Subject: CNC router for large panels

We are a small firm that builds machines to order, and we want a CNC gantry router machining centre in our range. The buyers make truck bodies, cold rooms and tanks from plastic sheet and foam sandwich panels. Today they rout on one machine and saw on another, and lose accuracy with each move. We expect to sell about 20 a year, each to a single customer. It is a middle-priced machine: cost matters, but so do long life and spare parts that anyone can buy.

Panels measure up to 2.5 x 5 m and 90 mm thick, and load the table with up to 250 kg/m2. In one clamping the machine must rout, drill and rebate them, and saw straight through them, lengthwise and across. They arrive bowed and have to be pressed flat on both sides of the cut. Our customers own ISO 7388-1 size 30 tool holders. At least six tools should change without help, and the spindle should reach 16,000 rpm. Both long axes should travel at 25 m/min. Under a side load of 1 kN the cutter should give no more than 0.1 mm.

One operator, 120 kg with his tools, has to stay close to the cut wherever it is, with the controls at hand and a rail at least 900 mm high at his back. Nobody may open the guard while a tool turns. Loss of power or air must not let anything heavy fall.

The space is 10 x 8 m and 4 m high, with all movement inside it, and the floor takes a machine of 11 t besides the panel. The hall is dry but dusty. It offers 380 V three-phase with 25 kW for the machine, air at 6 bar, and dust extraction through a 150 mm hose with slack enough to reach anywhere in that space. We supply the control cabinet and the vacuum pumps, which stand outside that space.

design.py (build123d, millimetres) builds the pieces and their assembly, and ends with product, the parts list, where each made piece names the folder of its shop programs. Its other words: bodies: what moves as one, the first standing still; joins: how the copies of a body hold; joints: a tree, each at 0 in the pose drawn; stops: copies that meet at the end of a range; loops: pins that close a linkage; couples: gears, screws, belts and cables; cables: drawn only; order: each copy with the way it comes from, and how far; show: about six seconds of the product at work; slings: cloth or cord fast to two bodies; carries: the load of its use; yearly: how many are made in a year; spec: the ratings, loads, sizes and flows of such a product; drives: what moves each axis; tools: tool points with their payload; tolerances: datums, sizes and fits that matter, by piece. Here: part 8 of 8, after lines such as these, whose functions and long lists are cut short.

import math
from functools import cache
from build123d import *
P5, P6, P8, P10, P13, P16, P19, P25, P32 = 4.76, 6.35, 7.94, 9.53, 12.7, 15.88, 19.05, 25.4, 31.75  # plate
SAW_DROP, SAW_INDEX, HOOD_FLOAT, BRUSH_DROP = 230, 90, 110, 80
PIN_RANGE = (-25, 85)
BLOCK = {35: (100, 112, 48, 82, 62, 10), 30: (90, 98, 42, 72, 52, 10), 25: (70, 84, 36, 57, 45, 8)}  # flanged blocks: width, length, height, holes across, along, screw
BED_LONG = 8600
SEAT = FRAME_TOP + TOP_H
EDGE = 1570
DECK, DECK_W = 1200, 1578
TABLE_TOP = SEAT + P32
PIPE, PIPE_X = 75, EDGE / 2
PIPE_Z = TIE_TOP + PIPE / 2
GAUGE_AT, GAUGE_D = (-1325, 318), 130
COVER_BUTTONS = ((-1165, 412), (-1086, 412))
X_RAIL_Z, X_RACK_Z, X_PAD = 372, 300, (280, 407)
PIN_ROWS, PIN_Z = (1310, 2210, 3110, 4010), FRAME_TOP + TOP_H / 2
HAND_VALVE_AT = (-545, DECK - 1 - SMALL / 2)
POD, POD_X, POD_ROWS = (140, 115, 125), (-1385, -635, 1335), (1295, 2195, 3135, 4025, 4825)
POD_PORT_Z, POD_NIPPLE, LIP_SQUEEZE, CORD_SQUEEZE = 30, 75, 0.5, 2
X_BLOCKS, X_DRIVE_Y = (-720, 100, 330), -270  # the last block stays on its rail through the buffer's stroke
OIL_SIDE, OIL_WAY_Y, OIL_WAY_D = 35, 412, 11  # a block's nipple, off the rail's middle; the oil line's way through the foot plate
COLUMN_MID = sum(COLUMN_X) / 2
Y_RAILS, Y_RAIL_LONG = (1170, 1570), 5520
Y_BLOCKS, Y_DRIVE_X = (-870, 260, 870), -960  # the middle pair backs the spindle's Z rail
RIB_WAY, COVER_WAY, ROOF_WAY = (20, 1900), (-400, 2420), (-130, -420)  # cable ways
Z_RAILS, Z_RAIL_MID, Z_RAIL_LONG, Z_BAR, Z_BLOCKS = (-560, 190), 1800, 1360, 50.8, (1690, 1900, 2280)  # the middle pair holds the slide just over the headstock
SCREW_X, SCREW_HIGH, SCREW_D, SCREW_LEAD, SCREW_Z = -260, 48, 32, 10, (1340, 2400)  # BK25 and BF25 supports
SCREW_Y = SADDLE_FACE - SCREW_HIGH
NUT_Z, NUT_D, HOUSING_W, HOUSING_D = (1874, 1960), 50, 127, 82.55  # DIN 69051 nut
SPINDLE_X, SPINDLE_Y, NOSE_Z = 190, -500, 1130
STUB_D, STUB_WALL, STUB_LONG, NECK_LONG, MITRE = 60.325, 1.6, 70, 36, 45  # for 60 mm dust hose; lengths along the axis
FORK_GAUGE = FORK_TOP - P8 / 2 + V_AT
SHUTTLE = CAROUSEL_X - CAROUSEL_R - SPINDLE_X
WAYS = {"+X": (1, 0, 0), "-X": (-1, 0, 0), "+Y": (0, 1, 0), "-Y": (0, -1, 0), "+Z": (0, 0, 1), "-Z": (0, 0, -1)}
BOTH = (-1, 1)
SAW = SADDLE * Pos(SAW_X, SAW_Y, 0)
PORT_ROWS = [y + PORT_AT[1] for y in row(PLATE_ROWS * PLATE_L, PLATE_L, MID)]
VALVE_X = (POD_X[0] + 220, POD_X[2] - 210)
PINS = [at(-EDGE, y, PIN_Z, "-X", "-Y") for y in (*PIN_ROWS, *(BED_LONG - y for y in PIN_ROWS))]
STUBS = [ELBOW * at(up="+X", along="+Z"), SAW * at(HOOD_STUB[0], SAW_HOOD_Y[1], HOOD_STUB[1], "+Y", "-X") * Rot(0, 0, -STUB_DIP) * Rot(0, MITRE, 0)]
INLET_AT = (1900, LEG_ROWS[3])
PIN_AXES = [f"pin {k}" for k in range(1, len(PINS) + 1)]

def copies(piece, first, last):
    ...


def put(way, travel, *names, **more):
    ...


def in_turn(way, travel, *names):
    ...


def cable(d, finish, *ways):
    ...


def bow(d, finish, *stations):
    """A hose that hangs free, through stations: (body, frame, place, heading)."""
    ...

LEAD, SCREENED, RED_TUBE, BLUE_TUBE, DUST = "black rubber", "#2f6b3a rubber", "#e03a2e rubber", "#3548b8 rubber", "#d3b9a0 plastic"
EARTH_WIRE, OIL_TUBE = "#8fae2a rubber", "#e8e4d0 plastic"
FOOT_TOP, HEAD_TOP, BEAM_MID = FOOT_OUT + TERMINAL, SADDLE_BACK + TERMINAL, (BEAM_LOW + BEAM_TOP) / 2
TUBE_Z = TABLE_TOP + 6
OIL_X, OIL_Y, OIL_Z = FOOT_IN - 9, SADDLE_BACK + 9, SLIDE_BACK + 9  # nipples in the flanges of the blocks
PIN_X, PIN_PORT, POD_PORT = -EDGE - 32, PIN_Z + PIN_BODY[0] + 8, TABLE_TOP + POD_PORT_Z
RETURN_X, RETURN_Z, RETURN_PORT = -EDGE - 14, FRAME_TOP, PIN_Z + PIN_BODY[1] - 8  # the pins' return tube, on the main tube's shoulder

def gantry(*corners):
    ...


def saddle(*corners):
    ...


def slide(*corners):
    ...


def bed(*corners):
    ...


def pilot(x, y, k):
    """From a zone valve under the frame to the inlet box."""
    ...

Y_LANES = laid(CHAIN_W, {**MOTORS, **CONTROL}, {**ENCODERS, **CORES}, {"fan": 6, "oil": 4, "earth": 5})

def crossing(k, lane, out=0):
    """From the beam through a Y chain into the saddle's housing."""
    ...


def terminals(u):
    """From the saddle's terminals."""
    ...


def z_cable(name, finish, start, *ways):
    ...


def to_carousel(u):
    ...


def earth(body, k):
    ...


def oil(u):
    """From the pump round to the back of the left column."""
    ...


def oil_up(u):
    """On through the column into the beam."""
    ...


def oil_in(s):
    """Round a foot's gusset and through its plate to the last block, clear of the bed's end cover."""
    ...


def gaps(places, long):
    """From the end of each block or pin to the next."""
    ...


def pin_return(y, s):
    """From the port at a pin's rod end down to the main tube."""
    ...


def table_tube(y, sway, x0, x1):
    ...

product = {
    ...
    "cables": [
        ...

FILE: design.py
        bow(
            STUB_D, DUST, ("carrier", STUBS[0], (0, 0, STUB_LONG), WAYS["+Z"]), ("carrier", SAW, (-535, -210, 1635), (-0.8, 0.4, -0.5)), ("carrier", SAW, (-645, -45, 1440), (0.1, 0.6, -0.8)),
            ("saw hood", SAW, (-480, 70, 1250), (0.9, 0, -0.4)), ("saw hood", STUBS[1], (0, 0, STUB_LONG), WAYS["-Z"]),
        ),
        # bed: the front buttons, the gauge, zone valves and locating pins
        cable(8, LEAD, bed((COVER_BUTTONS[0][0], 35, 412), (COVER_BUTTONS[0][0], 165, 412), (COVER_BUTTONS[0][0], 165, 130), (1370, 165, 130), (1370, 6350, 130), (1800, 6350, 130), (1834, 6380, 80), (1834, INLET_AT[1] - 70, 75))),
        cable(8, LEAD, bed((COVER_BUTTONS[1][0], 35, 412), (COVER_BUTTONS[1][0], 90, 412), (COVER_BUTTONS[0][0], 165, 380))),
        cable(8, BLUE_TUBE, bed((GAUGE_AT[0], 62, GAUGE_AT[1]), (GAUGE_AT[0], 150, GAUGE_AT[1]), (-PIPE_X, 150, PIPE_Z), (-PIPE_X, DECK + 140, PIPE_Z))),
        *[cable(6, BLUE_TUBE, pilot(s * PIPE_X, y, k)) for s in BOTH for k, y in enumerate(PORT_ROWS)],
        cable(10, RED_TUBE, bed((1834, INLET_AT[1] - 70, 60), (1834, 6340, 60), (1300, 6340, 100), (1300, 8530, 100), (-1625, 8530, 100), (-1625, 8530, PIN_PORT), (PIN_X, 8300, PIN_PORT), (PIN_X, PINS[4].position.Y + 32, PIN_PORT))),
        *[cable(10, RED_TUBE, bed((PIN_X, a, PIN_PORT), (PIN_X, b, PIN_PORT))) for a, b in gaps(sorted(pin.position.Y for pin in PINS[3:]), 64)],
        *[cable(10, RED_TUBE, bed((PIN_X, a, PIN_PORT), (PIN_X, a + 35, PIN_PORT), (PIN_X, a + 90, TUBE_Z + 60, 150), (250 - EDGE, a + 200, TUBE_Z + 40, 300), (120 - EDGE, b - 260, TUBE_Z + 30, 300), (PIN_X, b - 130, TUBE_Z + 30), (PIN_X, b - 35, PIN_PORT), (PIN_X, b, PIN_PORT))) for a, b in gaps(PIN_ROWS, 64)],
        cable(8, LEAD, bed((1834, INLET_AT[1] - 70, 49), (1834, 6340, 49), (1300, 6340, 88), (1300, 8545, 88), (RETURN_X, 8545, 88), (RETURN_X, 8545, RETURN_Z)), pin_return(PINS[4].position.Y + 32, 1)[::-1]),
        *[cable(8, LEAD, pin_return(a, 1), pin_return(b, -1)[::-1]) for a, b in gaps(sorted(pin.position.Y for pin in PINS), 64)],
        # vacuum to the pods: from the first zone's port through the hand valve to the pod valves
        cable(10, RED_TUBE, bed((-PIPE_X, PORT_ROWS[0], TABLE_TOP + 20), (-PIPE_X, PORT_ROWS[0], TUBE_Z + 70), (-750, 1300, POD_PORT), (-720, HAND_VALVE_AT[1], POD_PORT), (HAND_VALVE_AT[0] - 36, HAND_VALVE_AT[1], POD_PORT))),
        *[cable(10, finish, bed((x, y, POD_PORT), (x + 80, y, POD_PORT)), table_tube(y + shift, sway, x + 220, VALVE_X[1] - 310), bed((VALVE_X[1] - 100, y, POD_PORT), (VALVE_X[1] - 46, y, POD_PORT))) for y in POD_ROWS for finish, x, shift, sway in ((RED_TUBE, VALVE_X[0] + 46, 130, 110), (BLUE_TUBE, POD_X[1] + POD_NIPPLE, 190, 170))],
        *[cable(10, BLUE_TUBE, bed((VALVE_X[1], a, POD_PORT), (VALVE_X[1], b, POD_PORT))) for a, b in gaps(POD_ROWS, 56)],
        *[cable(10, RED_TUBE, bed((valve + s * 46, y, POD_PORT), (pod - s * POD_NIPPLE, y, POD_PORT))) for y in POD_ROWS for s, valve, pod in zip(BOTH, VALVE_X, POD_X[::2])],
        cable(10, RED_TUBE, bed((-510, DECK - 20, TUBE_Z + 20), (-330, DECK + 40, TUBE_Z, 200), (-180, DECK + 160, TUBE_Z + 14, 200), (-80, POD_ROWS[0], TUBE_Z + 10, 200), (14, POD_ROWS[0], POD_PORT))),
        cable(10, RED_TUBE, table_tube(POD_ROWS[0], 60, 106, VALVE_X[1] - 46)),
        # earth leads
        cable(5, EARTH_WIRE, bed((INLET_AT[0] - 105, INLET_AT[1], P10 + 60)), earth("bed", 0)),
        cable(5, EARTH_WIRE, gantry((FOOT_TOP, -840, 240), (FOOT_TOP + 60, -840, 240), (FOOT_TOP + 60, -728, 200)), earth("gantry", 1)),
        cable(5, EARTH_WIRE, terminals(2), earth("saddle", 2)),
        z_cable("earth", EARTH_WIRE, terminals(-5), earth("slide", 3)),
        # oil: the blocks of an axis lie in a row on one line, each behind a metering tee
        cable(4, OIL_TUBE, oil(0), gantry((-2075, 490, 540)), oil_in(-1)),
        cable(4, OIL_TUBE, oil_up(6), gantry((COLUMN_MID, 165, BEAM_MID + 70), (COLUMN_MID, 165, 665), (COLUMN_MID, 490, 665)), oil_in(1)),
        *[cable(4, OIL_TUBE, gantry(*[(s * OIL_X, y, X_RAIL_Z + OIL_SIDE) for y in gap])) for s in BOTH for gap in gaps(X_BLOCKS, BLOCK[35][1])],
        cable(4, OIL_TUBE, oil_up(12), crossing(0, *Y_LANES["oil"][1:]), to_carousel(-36)[:1], saddle((Y_BLOCKS[-1], RIB_WAY[0], RIB_WAY[1] - 36), (Y_BLOCKS[-1], OIL_Y, 1750), (Y_BLOCKS[-1], OIL_Y, Y_RAILS[1] + BLOCK[35][0] / 2))),
        *[cable(4, OIL_TUBE, saddle(*[(x, OIL_Y, z + OIL_SIDE) for x in gap])) for z in Y_RAILS for gap in gaps(Y_BLOCKS, BLOCK[35][1])],
        cable(4, OIL_TUBE, saddle(*[(Y_BLOCKS[1], OIL_Y, z) for z in gaps(Y_RAILS, BLOCK[35][0])[0]])),
        z_cable("oil", OIL_TUBE, oil_up(18) + crossing(1, 32), slide((SCREW_X, -300, 2100), (SCREW_X, SCREW_Y - 32, 2100), (SCREW_X, SCREW_Y - 32, NUT_Z[1] + 14))),
        *[cable(4, OIL_TUBE, slide((SCREW_X + s * HOUSING_W / 2, OIL_Z, Z_BLOCKS[1]), (x - s * BLOCK[30][0] / 2, OIL_Z, Z_BLOCKS[1]))) for s, x in zip(BOTH, Z_RAILS)],
        *[cable(4, OIL_TUBE, slide(*[(x - s * OIL_SIDE, OIL_Z, z) for z in gap])) for s, x in zip(BOTH, Z_RAILS) for gap in gaps(Z_BLOCKS, BLOCK[30][1])],
    ],
    "tolerances": {"together": [["Column cap", "Beam pad"], ["Headstock back", "Z plate"], ["Stop block", "Stop pad"]]},  # dowel holes
    "carries": [{"on": ["Platform floor-1"], "newtons": 1500}, {"on": copies("Table plate", 1, 10), "newtons": 57000}],
    "order": [
        put("+Z", 300, *copies("Side foot", 1, 10)),
        put("+Z", 300, *copies("Centre foot", 1, 5)),
        put("+Z", 300, *copies("Leg", 1, 15)),
        *in_turn("+Z", 300, *copies("Main tube", 1, 6)),
        put("+Z", 300, *copies("Tie", 1, 10)),
        *in_turn("+Z", 300, *copies("Left edge tube", 1, 2), *copies("Right edge tube", 1, 2)),
        put("+Z", 300, *copies("Seam member", 1, 6)),
        put("+Z", 300, *copies("Cross member", 1, 9)),
        put("-Y", 300, "Cover rail-1"),
        put("+Y", 300, "Cover rail-2"),

        *in_turn("-X", 300, *copies("X pad", 1, 2)),
        *in_turn("+X", 300, *copies("X pad", 3, 4)),
        *in_turn("-X", 300, *copies("X ledge", 1, 2)),
        *in_turn("+X", 300, *copies("X ledge", 3, 4)),
        put("-X", 300, *copies("Stop pad", 1, 2)),
        put("+X", 300, *copies("Stop pad", 3, 4)),
        put("+X", 300, *copies("Limit cam", 1, 2)),
        put("+X", 300, *copies("Trough tie", 1, 3)),
        put("+Z", 300, "Chain trough-1"),
        put("+Y", 7400, *copies("Vacuum main", 1, 2)),
        put("+Z", 90, *copies("Pipe clip", 1, 4)),
        put("+Z", 17, *copies("Screw M6x12", 1, 8)),
        put("+Z", 300, *copies("Zone valve", 1, 10)),
        put("+Z", 100, *copies("Valve gasket", 1, 10)),
        put("-X", 30, "X rail seat-1", "X rack seat-1", in_place="poured"),
        put("+X", 30, "X rail seat-2", "X rack seat-2", in_place="poured"),
        put("-X", 300, "X rail-1"),
        put("+X", 300, "X rail-2"),
        put("-X", 35, *copies("Screw M8x30", 1, 104)),
        put("+X", 35, *copies("Screw M8x30", 105, 208)),
        put("-X", 300, "X rack-1"),
        put("+X", 300, "X rack-2"),
        put("-X", 35, *copies("Screw M6x30", 1, 64)),
        put("+X", 35, *copies("Screw M6x30", 65, 128)),
        put("-X", 40, *copies("Dowel 5x35", 1, 8)),
        put("+X", 40, *copies("Dowel 5x35", 9, 16)),
        put("+Y", 5400, *copies("Guide block 35", 1, 6)),
        put("-X", 300, *copies("Stop block", 1, 2)),
        put("+X", 300, *copies("Stop block", 3, 4)),
        put("-X", 60, *copies("Screw M10x30", 1, 4)),
        put("+X", 60, *copies("Screw M10x30", 5, 8)),
        put("-X", 50, *copies("Dowel 12x45", 1, 2)),
        put("+X", 50, *copies("Dowel 12x45", 3, 4)),
        *in_turn("+Z", 300, *copies("Table plate", 1, 8)),
        *in_turn("+Z", 300, *copies("Table plate", 9, 10)),
        put("+Z", 45, *copies("Countersunk screw M6x40", 1, 60)),
        *in_turn("-Y", 300, "Gauge cover-1", "Front cover-1"),
        *in_turn("+Y", 300, "Right rear cover-1", "Left rear cover-1"),
        put("-Y", 120, "Vacuum gauge-1", "Gauge dial-1"),
        put("-Y", 21, *copies("Button screw M5x16", 1, 3)),
        put("+Y", 15, *copies("Lock nut M5", 1, 3)),
        *in_turn("-Y", 80, "Black button-1", "Green button-1"),
        put("+Y", 40, *copies("Panel nut", 1, 2)),
        put("+Z", 300, *copies("Left deck", 1, 2)),
        put("+Z", 300, *copies("Right deck", 1, 2)),
        put("+Z", 21, *copies("Countersunk screw M6x16", 1, 12)),
        *in_turn("+Z", 300, "Valve strip-1", *copies("Edge strip", 1, 3)),
        put("+Z", 45, *copies("Countersunk screw M6x40", 61, 72)),
        put("-X", 300, *copies("Stop pin", 1, 8), *copies("Pin rod", 1, 8)),
        put("-X", 21, *copies("Screw M6x16", 1, 16)),
        put("+Z", 300, "Inlet box-1"),
        put("+Z", 17, *copies("Screw M6x12", 9, 10)),
        put("+Z", 20, "Earth lug-1"),
        put("+Z", 15, "Screw M6x10-1"),
        {"group": "left column", "steps": [
            *in_turn("-X", 300, "Foot plate-1", "Jack block-1", "Front rib-1", "Motor rib-1", "Motor rib-3", "Foot gusset-1"),
            put("+X", 100, *copies("Buffer lug", 1, 2)),
            *in_turn("+Z", 300, "Foot shelf-1", "Column side-1", "Column front-1", "Column back-1", "Pump side-1", "Column cap-1"),
            put("+X", 300, *copies("Inner gusset", 1, 2)),
            put("-X", 300, *copies("Outer gusset", 1, 2)),
            put("+Z", 300, "Platform arm-1"),
            put("-X", 300, "Arm flange-1"),
        ]},
        put("-X", 800, "@left column"),
        {"group": "right column", "steps": [
            *in_turn("+X", 300, "Foot plate-2", "Jack block-2", "Chain arm-1", "Front rib-2", "Motor rib-2", "Motor rib-4", "Foot gusset-2"),
            put("-X", 100, *copies("Buffer lug", 3, 4)),
            *in_turn("+Z", 300, "Foot shelf-2", "Column side-2", "Column front-2", "Column back-2", "Column side-3", "Column cap-2"),
            put("-X", 300, *copies("Inner gusset", 3, 4)),
            put("+X", 300, *copies("Outer gusset", 3, 4)),
        ]},
        put("+X", 800, "@right column"),
        put("-X", 45, *copies("Screw M10x40", 1, 12)),
        put("+X", 45, *copies("Screw M10x40", 13, 24)),
        put("-Y", 30, "X buffer-1", "X buffer-3"),
        put("+Y", 30, "X buffer-2", "X buffer-4"),
        {"group": "left drive", "steps": [
            put("-X", 300, "Motor plate-1"),
            put("-X", 150, "Reducer case-1", "Reducer output-1", "Reducer input-1"),
            put("+X", 40, *copies("Screw M8x20", 1, 4)),
            put("+X", 60, "Pinion-1"),
            put("+X", 30, "End ring-1"),
            put("+X", 40, "Screw M10x25-1"),
            put("-X", 100, "Servo case-1", "Servo rotor-1"),
            put("-X", 40, *copies("Screw M8x30", 209, 212)),
            put("+Z", 90, "Screw M6x25-1"),
            put("+Z", 20, "Access plug-1"),
        ]},
        put("-X", 500, "@left drive"),
        put("-X", 20, *copies("Washer M10", 1, 4)),
        put("-X", 40, *copies("Screw M10x35", 1, 4)),
        put("-Z", 20, "Thin nut M8-1"),
        put("-Z", 30, "Screw M8x25-1"),
        {"group": "right drive", "steps": [
            put("+X", 300, "Motor plate-2"),
            put("+X", 150, "Reducer case-2", "Reducer output-2", "Reducer input-2"),
            put("-X", 40, *copies("Screw M8x20", 5, 8)),
            put("-X", 60, "Pinion-2"),
            put("-X", 30, "End ring-2"),
            put("-X", 40, "Screw M10x25-2"),
            put("+X", 100, "Servo case-2", "Servo rotor-2"),
            put("+X", 40, *copies("Screw M8x30", 213, 216)),
            put("+Z", 90, "Screw M6x25-2"),
            put("+Z", 20, "Access plug-2"),
        ]},
        put("+X", 500, "@right drive"),
        put("+X", 20, *copies("Washer M10", 5, 8)),
        put("+X", 40, *copies("Screw M10x35", 5, 8)),
        put("-Z", 20, "Thin nut M8-2"),
        put("-Z", 30, "Screw M8x25-2"),
        put("+X", 60, "Limit switch-1"),
        put("-X", 20, *copies("Standoff", 1, 4)),
        put("-X", 100, "IO board-1"),
        put("-X", 11, *copies("Screw M3x6", 1, 4)),
        put("-X", 100, "Valve island-1"),
        put("-X", 17, *copies("Screw M6x12", 11, 12)),
        put("-X", 150, "Dump valve-1", "Roller regulator-1"),
        put("-X", 17, *copies("Screw M6x12", 13, 16)),
        put("+X", 100, "Terminal block-1"),
        put("+X", 17, *copies("Screw M6x12", 17, 18)),
        put("+X", 20, "Earth lug-2"),
        put("+X", 15, "Screw M6x10-2"),
        put("-X", 450, "Left box cover-1"),
        put("+X", 450, "Right box cover-1"),
        put("-X", 17, *copies("Button screw M6x12", 1, 2)),
        put("-Y", 17, *copies("Button screw M6x12", 3, 4), *copies("Button screw M6x12", 7, 8)),
        put("+X", 17, *copies("Button screw M6x12", 5, 6)),
        put("-X", 450, "Motor cover-1"),
        put("+X", 450, "Motor cover-2"),
        put("-Y", 300, *copies("Box lid", 1, 2)),
        put("-X", 17, *copies("Button screw M6x12", 9, 12)),
        put("-Y", 17, *copies("Button screw M6x12", 13, 16), *copies("Button screw M6x12", 21, 24)),
        put("+X", 17, *copies("Button screw M6x12", 17, 20)),
        put("-Y", 25, *copies("Grommet 16", 1, 2)),
        put("-X", 25, "Grommet 16-3"),
        put("+Z", 25, *copies("Grommet 30", 1, 2)),
        put("+Y", 25, *copies("Grommet 90 long", 1, 2)),
        put("-Y", 60, "Air regulator-1"),
        put("-X", 200, "Oil pump-1", "Oil tank-1"),
        put("-X", 17, *copies("Screw M6x12", 19, 20)),
        put("+Z", 80, *copies("Wide chain bracket", 1, 2)),
        put("+Z", 15, *copies("Screw M6x10", 3, 4)),
        put("+Z", 17, *copies("Screw M6x12", 21, 22)),
        put("-Y", 2100, "X chain-1"),
        {"group": "beam", "steps": [
            put("+Z", 300, "Beam plate-1"),
            put("+Z", 300, *copies("Beam foot plate", 1, 2)),
            put("+Z", 300, *copies("Diaphragm", 1, 10)),
            *in_turn("-Y", 300, *copies("Beam wall", 1, 3)),
            *in_turn("+Y", 300, *copies("Beam back", 1, 3)),
            put("+Z", 300, "Chain plate-1"),
            put("+Z", 300, *copies("Beam plate", 2, 3)),
            put("-X", 300, "Left beam end-1"),
            put("+X", 300, "Right beam end-1"),
            put("-Z", 300, *copies("Beam pad", 1, 2)),
            put("-Y", 300, *copies("Y rail pad", 1, 2)),
            put("-Y", 300, "Y rack pad-1"),
            put("-Y", 300, *copies("Stop lug", 1, 4)),
            put("-Y", 300, *copies("Limit cam", 3, 4)),
            put("-Z", 300, *copies("Lift cheek", 1, 4)),
            put("+Y", 300, *copies("Tray stub", 1, 2)),
            put("+Z", 300, *copies("Tray post", 1, 2)),
            put("+Z", 300, *copies("Tray seat", 1, 2)),
            put("+Y", 300, "Dust outlet-1"),
            put("-Z", 300, *copies("Shelf post", 1, 4)),
            put("-Z", 300, *copies("Shelf runner", 1, 4)),
            put("-Z", 300, *copies("Shelf bar", 1, 4)),
            put("-Y", 700, *copies("Shelf plate", 1, 2)),
            put("-Y", 300, *copies("Chiller stay", 1, 2)),
            put("-Y", 40, *copies("Tube cap", 1, 4)),
            {"group": "rear left lift", "steps": [
                put("-Z", 300, "Rear lift plate-1"),
                put("+Z", 60, *copies("Guide bush", 1, 2)),
                put("+Z", 420, "Lift cylinder-1", "Lift rod-1"),
                put("-Z", 40, *copies("Screw M8x35", 1, 4)),
                put("-Z", 40, "Rod nut-1"),
                put("-Z", 60, "Lift head-1"),
                put("+Z", 420, *copies("Guide rod", 1, 2)),
                put("+Z", 30, *copies("Stop collar", 1, 2)),
                put("-Y", 21, *copies("Screw M6x16", 17, 18)),
            ]},
            put("-Z", 420, "@rear left lift"),
            {"group": "rear right lift", "steps": [
                put("-Z", 300, "Rear lift plate-2"),
                put("+Z", 60, *copies("Guide bush", 3, 4)),
                put("+Z", 420, "Lift cylinder-2", "Lift rod-2"),
                put("-Z", 40, *copies("Screw M8x35", 5, 8)),
                put("-Z", 40, "Rod nut-2"),
                put("-Z", 60, "Lift head-2"),
                put("+Z", 420, *copies("Guide rod", 3, 4)),
                put("+Z", 30, *copies("Stop collar", 3, 4)),
                put("-Y", 21, *copies("Screw M6x16", 19, 20)),
            ]},
            put("-Z", 420, "@rear right lift"),
            put("-Z", 40, *copies("Screw M10x35", 13, 20)),
            put("+Z", 25, *copies("Grommet 90 long", 3, 4)),
        ]},
        put("+Z", 1200, "@beam"),
        {"put": [*copies("Screw M16x45", 1, 4), *copies("Screw M16x45", 9, 12)], "path": [(0, 0, -230), (0, -700, 0)]},
        {"put": [*copies("Screw M16x45", 5, 8)], "path": [(0, 0, -110), (-150, 0, 0)]},
        {"put": [*copies("Screw M16x45", 13, 16)], "path": [(0, 0, -110), (150, 0, 0)]},
        {"put": ["Dowel 12x45-5", "Dowel 12x45-7"], "path": [(0, 0, -230), (0, -700, 0)]},
        {"put": ["Dowel 12x45-6"], "path": [(0, 0, -110), (-150, 0, 0)]},
        {"put": ["Dowel 12x45-8"], "path": [(0, 0, -110), (150, 0, 0)]},
        put("+Y", 60, *copies("Hand hole cover", 1, 6)),
        put("+Y", 17, *copies("Button screw M6x12", 25, 60)),
        put("-Y", 30, *copies("Y rail seat", 1, 2), "Y rack seat-1", in_place="poured"),
        {"group": "lower Y rail", "steps": [
            put("+Z", 300, "Y rail-1"),
            put("-X", 2600, *copies("Guide block 35", 7, 9)),
        ]},
        put("-Y", 150, "@lower Y rail"),
        {"group": "upper Y rail", "steps": [
            put("+Z", 300, "Y rail-2"),
            put("-X", 2600, *copies("Guide block 35", 10, 12)),
        ]},
        put("-Y", 150, "@upper Y rail"),
        put("-Y", 35, *copies("Screw M8x30", 221, 229), *copies("Screw M8x30", 231, 243), *copies("Screw M8x30", 245, 250), *copies("Screw M8x30", 253, 298), *copies("Screw M8x30", 300, 312), *copies("Screw M8x30", 314, 319), *copies("Screw M8x30", 322, 358)),
        put("-Y", 35, "Screw M8x30-230", "Screw M8x30-244", *copies("Screw M8x30", 251, 252), "Screw M8x30-299", "Screw M8x30-313", *copies("Screw M8x30", 320, 321), aside={block: (150, 0, 0) for block in copies("Guide block 35", 7, 12)}),
        put("-Y", 300, "Y rack-1"),
        put("-Y", 35, *copies("Screw M6x30", 129, 158)),
        put("-Y", 40, *copies("Dowel 5x35", 17, 19)),
        {"group": "front left lift", "steps": [
            put("+Z", 300, "Front lift plate-1"),
            put("+Z", 60, *copies("Guide bush", 5, 6)),
            put("-Z", 420, "Lift cylinder-3", "Lift rod-3"),
            put("+Z", 40, *copies("Screw M8x35", 9, 12)),
            put("+Z", 40, "Rod nut-3"),
            put("+Z", 60, "Lift head-3"),
            put("-Z", 30, *copies("Stop collar", 5, 6)),
            put("-Z", 420, *copies("Guide rod", 5, 6)),
            put("+Y", 21, *copies("Screw M6x16", 21, 22)),
        ]},
        put("+Z", 420, "@front left lift"),
        {"group": "front right lift", "steps": [
            put("+Z", 300, "Front lift plate-2"),
            put("+Z", 60, *copies("Guide bush", 7, 8)),
            put("-Z", 420, "Lift cylinder-4", "Lift rod-4"),
            put("+Z", 40, *copies("Screw M8x35", 13, 16)),
            put("+Z", 40, "Rod nut-4"),
            put("+Z", 60, "Lift head-4"),
            put("-Z", 30, *copies("Stop collar", 7, 8)),
            put("-Z", 420, *copies("Guide rod", 7, 8)),
            put("+Y", 21, *copies("Screw M6x16", 23, 24)),
        ]},
        put("+Z", 420, "@front right lift"),
        put("+Z", 40, *copies("Screw M10x35", 21, 28)),
        {"group": "front roller", "steps": [
            put("+Z", 300, "Front roller tube-1"),
            put("-X", 80, "Journal-1"),
            put("+X", 80, "Journal-2"),
            put("+X", 3400, "Front roller cover-1"),
            put("-X", 60, "Pillow block-1", "Bearing insert-1"),
            put("+X", 60, "Pillow block-2", "Bearing insert-2"),
            put("+Z", 30, *copies("Set screw M6x6", 1, 2)),
        ]},
        put("+Z", 80, "@front roller"),
        put("+Z", 40, *copies("Screw M10x30", 9, 12)),
        {"group": "rear roller", "steps": [
            put("+Z", 300, "Rear roller tube-1"),
            put("-X", 80, "Journal-3"),
            put("+X", 80, "Journal-4"),
            put("+X", 3400, "Rear roller cover-1"),
            put("-X", 60, "Pillow block-3", "Bearing insert-3"),
            put("+X", 60, "Pillow block-4", "Bearing insert-4"),
            put("-Z", 30, *copies("Set screw M6x6", 3, 4)),
        ]},
        {"put": ["@rear roller"], "path": [(0, 0, -60), (0, 900, 0)]},
        {"put": [*copies("Screw M10x30", 13, 16)], "path": [(0, 0, -130), (0, 900, 0)]},
        *in_turn("+Z", 300, "Left tray floor-1", "Right tray floor-1", *copies("Tray side", 1, 4)),
        put("+Z", 17, *copies("Screw M8x12", 1, 8)),
        {"group": "platform", "steps": [
            put("+Z", 300, *copies("Long rail", 1, 2)),
            put("+Z", 300, *copies("Cross rail", 1, 4)),
            put("+Z", 300, "Platform floor-1"),
            put("+Z", 300, *copies("Railing post", 1, 4)),
            put("+Z", 300, "Arm post-1"),
            put("+Z", 300, *copies("Hung post", 1, 2)),
            put("-X", 300, *copies("Bay rail", 1, 3)),
            put("+X", 300, "Inner rail-1"),
            put("+Z", 300, "Long rail-3"),
            put("+Y", 300, *copies("Cross rail", 5, 6)),
            put("-X", 300, "Platform screen-1"),
            put("+X", 60, "Bar catch-1"),
        ]},
        put("-X", 500, "@platform"),
        put("-X", 55, *copies("Screw M8x50", 1, 6)),
        {"put": ["Platform gate-1"], "path": [(0, 0, 60), (0, -300, 0)]},
        put("-X", 25, *copies("Screw M8x20", 21, 22)),
        put("-Y", 600, "Chiller-1"),
        put("+Z", 21, *copies("Screw M6x16", 25, 28)),
        put("-Z", 15, *copies("Lock nut M6", 1, 4)),
        {"group": "saddle", "steps": [
            put("+Z", 300, "Saddle-1"),
            put("-X", 300, "Saddle cheek-1"),
            put("+X", 300, "Saddle cheek-2"),
            put("+Y", 300, "Chain bridge-1"),
            put("+Z", 300, "Motor seat-1"),
            put("+Y", 300, *copies("Saddle rib", 1, 2)),
            put("-Y", 300, *copies("Z rail bar", 1, 2)),
            put("-Y", 300, *copies("Stop lug", 5, 10)),
            *in_turn("-Y", 300, "Jack block-3", "Shuttle post-1", "Shuttle seat-1"),
            put("-X", 25, "Grommet 110-1"),
            put("+X", 25, "Grommet 110-2"),
        ]},
        put("-Y", 700, "@saddle"),
        put("-Y", 45, *copies("Screw M10x40", 25, 48)),
        {"group": "Y drive", "steps": [
            put("-Y", 300, "Motor plate-3"),
            put("-Y", 150, "Reducer case-3", "Reducer output-3", "Reducer input-3"),
            put("+Y", 40, *copies("Screw M8x20", 9, 12)),
            put("+Y", 60, "Pinion-3"),
            put("+Y", 30, "End ring-3"),
            put("+Y", 40, "Screw M10x25-3"),
            put("-Y", 100, "Servo case-3", "Servo rotor-3"),
            put("-Y", 40, *copies("Screw M8x30", 217, 220)),
            put("+Z", 90, "Screw M6x25-3"),
            put("+Z", 20, "Access plug-3"),
        ]},
        put("-Y", 500, "@Y drive"),
        put("-Y", 20, *copies("Washer M10", 9, 12)),
        put("-Y", 40, *copies("Screw M10x35", 9, 12)),
        put("-Z", 20, "Thin nut M8-3"),
        put("-Z", 30, "Screw M8x25-3"),
        put("+X", 30, "Buffer-1", "Buffer-3"),
        put("-X", 30, "Buffer-2", "Buffer-4"),
        put("+Z", 30, "Buffer-5", "Buffer-7"),
        put("-Z", 30, "Buffer-6", "Buffer-8"),
        put("-Y", 50, "Limit switch-2"),
        put("+X", 50, *copies("Limit switch", 3, 4)),
        put("-Y", 300, *copies("Bellows frame", 1, 4)),
        put("-X", 21, *copies("Screw M6x16", 29, 30)),
        put("+X", 21, *copies("Screw M6x16", 31, 32)),
        put("+X", 21, *copies("Screw M6x16", 33, 34)),
        put("-X", 21, *copies("Screw M6x16", 35, 36)),
        *in_turn("-Y", 300, "Left bellows-1", "Right bellows-1"),
        put("+Z", 80, *copies("Chain bracket", 1, 2)),
        put("-X", 100, "Chain bracket-3"),
        put("+X", 100, "Chain bracket-4"),
        put("+Z", 17, *copies("Screw M6x12", 23, 26)),
        put("+Z", 15, *copies("Screw M6x10", 5, 8)),
        put("-X", 1100, "Left Y chain-1"),
        put("+X", 1600, "Right Y chain-1"),
        put("+Y", 100, "Valve island-2"),
        put("+Y", 17, *copies("Screw M6x12", 27, 28)),
        put("+Y", 300, "Head box-1"),
        put("+Y", 15, *copies("Screw M6x10", 9, 12)),
        put("-Z", 25, "Cable entry-1"),
        put("+Y", 20, *copies("Standoff", 5, 12)),
        put("+Y", 200, *copies("IO board", 2, 3)),
        put("+Y", 11, *copies("Screw M3x6", 5, 12)),
        put("+Y", 200, "Terminal block-2"),
        put("+Y", 17, *copies("Screw M6x12", 29, 30)),
        put("+Y", 20, "Earth lug-3"),
        put("+Y", 15, "Screw M6x10-13"),
        put("+Y", 100, "Head box lid-1"),
        put("+Y", 17, *copies("Button screw M5x12", 1, 4)),
        put("+Z", 850, "Air receiver-1"),
        put("+X", 25, *copies("Screw M8x20", 13, 14)),
        put("+Z", 400, "Rear cover-1"),
        put("+Z", 17, *copies("Button screw M6x12", 61, 62)),
        put("+Y", 17, *copies("Button screw M6x12", 63, 66)),
        put("+Z", 25, "Grommet 50-1"),
        put("-Y", 30, *copies("Z rail seat", 1, 2), in_place="poured"),
        put("-Y", 300, *copies("Z rail", 1, 2)),
        put("-Y", 35, *copies("Screw M8x30", 359, 392)),
        put("+Z", 920, *copies("Guide block 30", 1, 6)),
        {"group": "ball screw", "steps": [
            put("+Z", 300, "Ball screw-1", "Ball nut-1"),
            put("-Z", 620, "Nut housing-1"),
            put("+Z", 35, *copies("Screw M8x30", 393, 396)),
            put("+Z", 120, "Fixed support-1"),
            put("+Z", 80, "Locknut-1"),
            put("-Z", 60, "Floating support-1"),
            put("+Z", 60, "Z coupling-1"),
        ]},
        put("-Y", 300, "@ball screw"),
        put("-Y", 85, *copies("Screw M10x80", 1, 6)),
        put("+Z", 100, "Z servo case-1", "Z servo rotor-1"),
        put("+Z", 35, *copies("Screw M8x30", 397, 400)),
        put("+Z", 300, *copies("Balance cylinder", 1, 2), *copies("Balance rod", 1, 2)),
        put("-Z", 45, *copies("Screw M8x40", 1, 8)),
        put("-Z", 40, *copies("Rod nut", 5, 6)),
        put("-Z", 60, *copies("Balance lug", 1, 2)),
        put("-Y", 500, "Z plate-1"),
        put("-Y", 50, *copies("Screw M10x35", 29, 60)),
        put("-Y", 20, "Earth lug-4"),
        put("-Y", 15, "Screw M6x10-14"),
        put("-Y", 300, "Chain bar-1"),
        put("-Y", 45, *copies("Screw M8x40", 9, 10)),
        put("-X", 200, *copies("Chain bracket", 5, 6)),
        put("-Y", 17, *copies("Screw M6x12", 31, 32)),
        put("-Y", 17, *copies("Screw M6x12", 33, 34)),
        put("+Z", 500, "Z chain-1"),
        {"group": "headstock", "steps": [
            put("+Z", 300, "Headstock back-1"),
            put("-Y", 300, "Headstock floor-1"),
            put("-Y", 300, *copies("Headstock side", 1, 2)),
            put("+Z", 300, "Headstock top-1"),
            put("-Z", 200, "Brush cylinder-1", "Brush rods-1"),
            put("-Y", 65, *copies("Screw M6x60", 1, 4)),
            put("-Z", 520, "Spindle cartridge-1", "Spindle shaft-1", "Slot cutter-1"),
            put("-Z", 40, *copies("Screw M8x35", 17, 22)),
            {"group": "brush hood", "steps": [
                *in_turn("+Z", 300, "Hood plate-1", "Hood spigot-1"),
                put("-Z", 300, "Brush-1"),
            ]},
            put("-Z", 220, "@brush hood"),
            put("-Z", 21, *copies("Screw M8x16", 1, 4)),
        ]},
        put("-Y", 300, "@headstock"),
        put("-Y", 50, *copies("Screw M12x45", 1, 6)),
        put("-Y", 50, *copies("Dowel 10x45", 1, 2)),
        put("+Z", 200, "Spindle coupling-1"),
        put("+Z", 120, "Spindle motor-1", "Spindle rotor-1"),
        put("+Z", 500, *copies("Screw M12x40", 1, 4)),
        {"put": ["Headstock cover-1"], "path": [(0, -2, 0), (0, 0, 70), (0, -300, 0)]},
        put("-Y", 17, *copies("Button screw M6x12", 67, 70)),
        put("-Y", 25, "Grommet 16-4"),
        put("-Y", 300, *copies("Drop rail", 1, 2)),
        put("-Y", 35, *copies("Screw M6x30", 159, 178)),
        put("+Z", 350, *copies("Guide block 25", 1, 4)),
        {"group": "carrier", "steps": [
            put("+Z", 300, "Carrier back-1"),
            put("-Y", 300, "Carrier floor-1"),
            put("+Z", 300, *copies("Carrier gusset", 1, 2)),
            *in_turn("+Z", 300, "Carrier skirt-1", "Carrier bridge-1"),
            put("-Y", 300, "Saw spigot-1"),
            *in_turn("-Z", 100, "Spigot ring-1", "Spigot neck-1", "Hood stub-1"),
            put("+Z", 60, "Floating joint-1"),
            {"put": ["Rod nut-7"], "path": [(0, 0, -30), (0, 90, 0), (0, 0, 300)]},
        ]},
        put("-Y", 500, "@carrier"),
        put("-Y", 35, *copies("Screw M8x30", 401, 416)),
        {"put": ["Rotary case-1", "Rotary table-1"], "path": [(0, 0, 40), (0, 25, 0), (0, 0, 300)]},
        put("+Z", 35, *copies("Screw M8x30", 417, 420)),
        {"group": "saw", "steps": [
            {"group": "saw post", "steps": [
                *in_turn("+Z", 300, "Saw seat-1", "Saw post-1", "Post flange-1"),
                put("+Z", 30, *copies("Dowel 8x24", 1, 2)),
            ]},
            put("+Z", 100, "@saw post"),
            put("-Z", 100, "Saw motor-1", "Saw rotor-1"),
            put("+Z", 35, *copies("Screw M10x30", 17, 20)),
            {"group": "saw hood", "steps": [
                put("+Z", 300, "Hood back-1"),
                put("-Y", 300, "Hood rim-1"),
                put("-Y", 100, *copies("Hood post", 1, 4)),
                put("+Y", 100, "Hood stub-2", *copies("Hood bush", 1, 2)),
                put("-Z", 200, "Hood skid-1"),
                put("-Y", 17, *copies("Button screw M6x12", 71, 78), *copies("Button screw M5x12", 5, 8)),
            ]},
            put("-Y", 200, "@saw hood"),
            put("+Z", 120, *copies("Hood shaft", 1, 2)),
            put("+Z", 30, *copies("Stop collar", 9, 10)),
            put("+Y", 21, *copies("Screw M6x16", 37, 38)),
            {"group": "drive flange", "steps": [
                put("-Y", 100, "Drive flange-1"),
                put("-Y", 30, *copies("Dowel 10x24", 1, 2)),
            ]},
            *in_turn("-Y", 100, "@drive flange", "Saw blade-1", "Saw flange-1"),
            put("-Y", 40, "Nut M24-1"),
            {"group": "hood cover", "steps": [
                *in_turn("-Y", 100, "Hood front-1", "Hood skid-2"),
                put("+Y", 17, *copies("Button screw M5x12", 9, 12)),
            ]},
            put("-Y", 100, "@hood cover"),
            put("-Y", 17, *copies("Button screw M6x12", 79, 82)),
        ]},
        {"put": ["@saw"], "path": [(0, 0, -80), (0, -900, 0)]},
        {"put": ["Screw M8x30-421", "Screw M8x30-424"], "path": [(0, 0, -45), (30, 0, 0), (0, -700, 0)]},
        {"put": [*copies("Screw M8x30", 422, 423)], "path": [(0, 0, -45), (-30, 0, 0), (0, -700, 0)]},
        put("+Z", 60, "Damper-1", "Damper rod-1"),
        {"group": "head cover", "steps": [
            *in_turn("+Z", 300, "Head cover-1", "Head roof-1"),
            put("+Y", 450, "Cover bar-1"),
            put("+Y", 450, *copies("Cover rib", 1, 2)),
            *in_turn("-Y", 300, "Drop shelf-1", "Damper lug-1"),
            put("+Z", 300, *copies("Stand side", 1, 2)),
            put("-Y", 300, *copies("Stand bar", 1, 2)),
            *in_turn("+Z", 300, "Stand top-1", "Duct tee-1"),
            put("-X", 300, "Reducing bend-1", "Gate cylinder-1", "Gate flap-1"),
            put("+X", 300, "Reducing bend-2", "Gate cylinder-2", "Gate flap-2"),
            put("-Y", 100, "Drop valve-1"),
            put("-Y", 21, *copies("Screw M6x16", 39, 40)),
            put("+Y", 15, *copies("Lock nut M6", 5, 6)),
            put("+X", 25, "Grommet 90-1"),
            put("+Z", 25, "Grommet 50 long-1"),
        ]},
        put("+Z", 700, "@head cover"),
        put("-Y", 25, *copies("Screw M8x20", 15, 20)),
        {"group": "drop cylinder", "steps": [
            put("+Z", 300, "Drop cylinder-1", "Drop rod-1"),
            put("-Z", 40, "Rod nut-8"),
        ]},
        put("+Z", 220, "@drop cylinder"),
        put("-Z", 35, *copies("Screw M10x30", 21, 24)),
        put((-0.5736, 0.0, -0.8192), 70, "Hose clip-1"),
        put((0.5736, 0.0, -0.8192), 70, "Hose clip-2"),
        put("+Z", 70, *copies("Hose clip", 3, 4)),
        put("-Y", 300, "Left hose-1", in_place="threaded"),
        put("-Y", 300, "Right hose-1", in_place="threaded"),
        put("-Z", 40, "Hose clip-5"),
        put("-Z", 100, "Hose connector-1"),
        put("-Z", 70, "Hose clip-6"),
        put("-Y", 300, "Stretch hose-1", in_place="threaded"),
        put("-Y", 200, "Shuttle body-1", "Shuttle rods-1"),
        put("-Y", 85, *copies("Screw M10x65", 1, 4)),
        {"group": "carousel", "steps": [
            put("+Z", 300, "Indexer-1", "Indexer flange-1"),
            put("-X", 100, "Carousel hanger-1"),
            put("-X", 35, *copies("Screw M8x30", 425, 428)),
            put("-Z", 100, "Tool disc-1"),
            put("-Z", 25, *copies("Screw M6x20", 1, 4)),
            put("-Z", 60, *copies("Tool fork", 1, 8)),
            put("-Z", 20, *copies("Fork washer", 1, 16)),
            put("-Z", 35, *copies("Screw M6x30", 179, 194)),
        ]},
        put("-Y", 400, "@carousel"),
        put("-X", 35, *copies("Screw M8x30", 429, 432)),
        put((-0.7071, 0.7071, 0.0), 60, "Spare tool-1"),
        {"group": "guard", "steps": [
            put("+Z", 300, "Guard rail-1"),
            put("-X", 300, "Guard side-1"),
            put("+X", 300, "Guard side-2"),
            put("+Y", 300, *copies("Guard stay", 1, 2)),
            put("+X", 60, "Strut boss-1"),
            *in_turn("-X", 60, "Strut boss-2", "Stop lug-11"),
            put("+Y", 50, "Door switch-1"),
            put("+X", 60, "Stop lug-12"),
            put("-Y", 30, "Door lock-1"),
            put("-X", 25, *copies("Stud", 1, 4)),
            put("+X", 25, *copies("Stud", 5, 8)),
            put("+X", 100, "Side window-1"),
            put("-X", 100, "Side window-2"),
            put("+X", 15, *copies("Pane washer", 1, 4)),
            put("-X", 15, *copies("Pane washer", 5, 8)),
            put("+X", 15, *copies("Lock nut M5", 4, 7)),
            put("-X", 15, *copies("Lock nut M5", 8, 11)),
        ]},
        {"put": ["@guard"], "path": [(0, -60, 0), (0, 0, 1700)]},
        put("-X", 17, *copies("Button screw M6x12", 83, 86)),
        put("+X", 17, *copies("Button screw M6x12", 87, 90)),
        {"group": "door", "steps": [
            put("+Z", 300, "Guard door-1"),
            put("+Y", 80, *copies("Door lug", 1, 2)),
            put("-Y", 25, *copies("Stud", 9, 20)),
            put("+Y", 100, *copies("Front window", 1, 2)),
            put("+Y", 15, *copies("Pane washer", 9, 20)),
            put("+Y", 15, *copies("Lock nut M5", 12, 23)),
            put("-Y", 60, "Handle bar-1", *copies("Handle end", 1, 2)),
            put("+Y", 17, *copies("Button screw M6x12", 91, 92)),
        ]},
        put("-Y", 300, "@door"),
        put("+Z", 60, *copies("Hinge leaf", 1, 2), *copies("Door leaf", 1, 2)),
        put("+Z", 21, *copies("Button screw M5x16", 4, 7)),
        put("+Z", 21, *copies("Button screw M5x16", 8, 11)),
        put("-Z", 15, *copies("Lock nut M5", 24, 27)),
        put("+X", 40, "Gas spring rod-1", "Gas spring tube-1"),
        put("-X", 40, "Gas spring rod-2", "Gas spring tube-2"),
        put("+X", 30, "Strut pin-1", "Strut pin-3"),
        put("-X", 30, "Strut pin-2", "Strut pin-4"),
        {"group": "console arm", "steps": [
            put("+Z", 300, "Console upright-1"),
            put("+X", 300, "Console lug-1"),
            *in_turn("-X", 300, "Console arm-1", "Console knuckle-1"),
            put("-Y", 100, "Knuckle spacer-1"),
            put("-Y", 100, "Knuckle end-1"),
            put("+Z", 300, "Console post-1"),
        ]},
        put("-X", 150, "@console arm"),
        put("+X", 35, *copies("Screw M10x30", 25, 26)),
        {"group": "console", "steps": [
            *in_turn("+Z", 300, "Keyboard tray-1", "Console shell-1"),
            {"put": [*copies("Clinch nut", 1, 4)], "path": [(0, -10, 0), (600, 0, 0)]},
            put("-X", 300, "Console side-1"),
            put("+X", 300, "Console side-2"),
            {"put": ["Console plate-1"], "path": [(0, 0, 40), (0, 150, 0)]},
        ]},
        put("+Z", 200, "@console"),
        put("-Z", 225, "Screw M16x220-1"),
        put("+Z", 60, "Nut M16-1"),
        put("-Y", 100, "Panel computer-1", "Screen-1"),
        put("+Y", 13, *copies("Button screw M5x8", 1, 4)),
        *in_turn("-Y", 80, "Red button-1", "Green button-2", "Emergency stop-1", "Handwheel-1"),
        put("+Y", 50, *copies("Panel nut", 3, 6)),
        put("-Y", 25, "Grommet 16-5"),
        put("+Y", 100, "Console back-1"),
        put("+Y", 13, *copies("Button screw M5x8", 5, 8)),
        put("+Y", 25, "Grommet 50-2"),
        put("-X", 25, "Grommet 50 long-2"),
        *in_turn("+Z", 40, "Keyboard-1", "Mouse-1"),
        put("+Z", 20, *copies("Sealing cord", 1, 15)),
        put("+Z", 100, *copies("Vacuum pod", 1, 15)),
        put("+Z", 20, *copies("Pod lip", 1, 15)),
        put("+Z", 100, *copies("Pod valve", 1, 11)),
        put("+Z", 100, "Hand valve-1"),
        put("+Z", 21, *copies("Screw M6x16", 41, 42)),
        put("+Z", 40, "Port plug-1"),
        put("-Y", 2200, "Panel-1"),
    ],
    "show": [
        {"move": {"X": -117, "Y": -345, **dict.fromkeys(PIN_AXES, PIN_RANGE[1]), "saw drop": SAW_DROP, "saw gate": 90, "spindle gate": 90, "front lift": 59, "saw blade": 720}, "seconds": 0.9},
        {"move": {"Z": -227, **dict.fromkeys(PIN_AXES, PIN_RANGE[0]), "saw blade": 1440}, "seconds": 0.5},
        {"move": {"Y": -145, "hood float": 103, "saw blade": 2160}, "seconds": 0.4},
        {"move": {"Y": 1160, "saw blade": 4320}, "seconds": 1.1},
        {"move": {"Y": 1365, "hood float": 0, "saw blade": 5040}, "seconds": 0.4},
        {"move": {"Z": 0, "saw drop": 0, "saw gate": 0, "spindle gate": 0}, "seconds": 0.5},
        {"move": {"Y": 652, "Z": FORK_GAUGE - NOSE_Z, "saw index": SAW_INDEX, "carousel": 90}, "seconds": 0.5},
        {"move": {"shuttle": SHUTTLE}, "seconds": 0.3},
        {"move": {"shuttle": 0}, "seconds": 0.3},
        {"move": {"Z": -275, "brush hood": BRUSH_DROP, "spindle": 720}, "seconds": 0.5},
        {"move": {"X": -2100, "spindle": 4320, "rear lift": 59, "front roller": 2880, "rear roller": 1440}, "seconds": 1.6},
    ],
    "spec": {
        "grams": 9_500_000, "volts": 380, "watts": 25_000,
        "flows": [{"of": "air", "in": (s * PIPE_X, PORT_ROWS[-1], SEAT + 10), "out": (s * PIPE_X, BED_LONG + 20, PIPE_Z), "bore": 30} for s in BOTH],  # table vacuum
    },
}
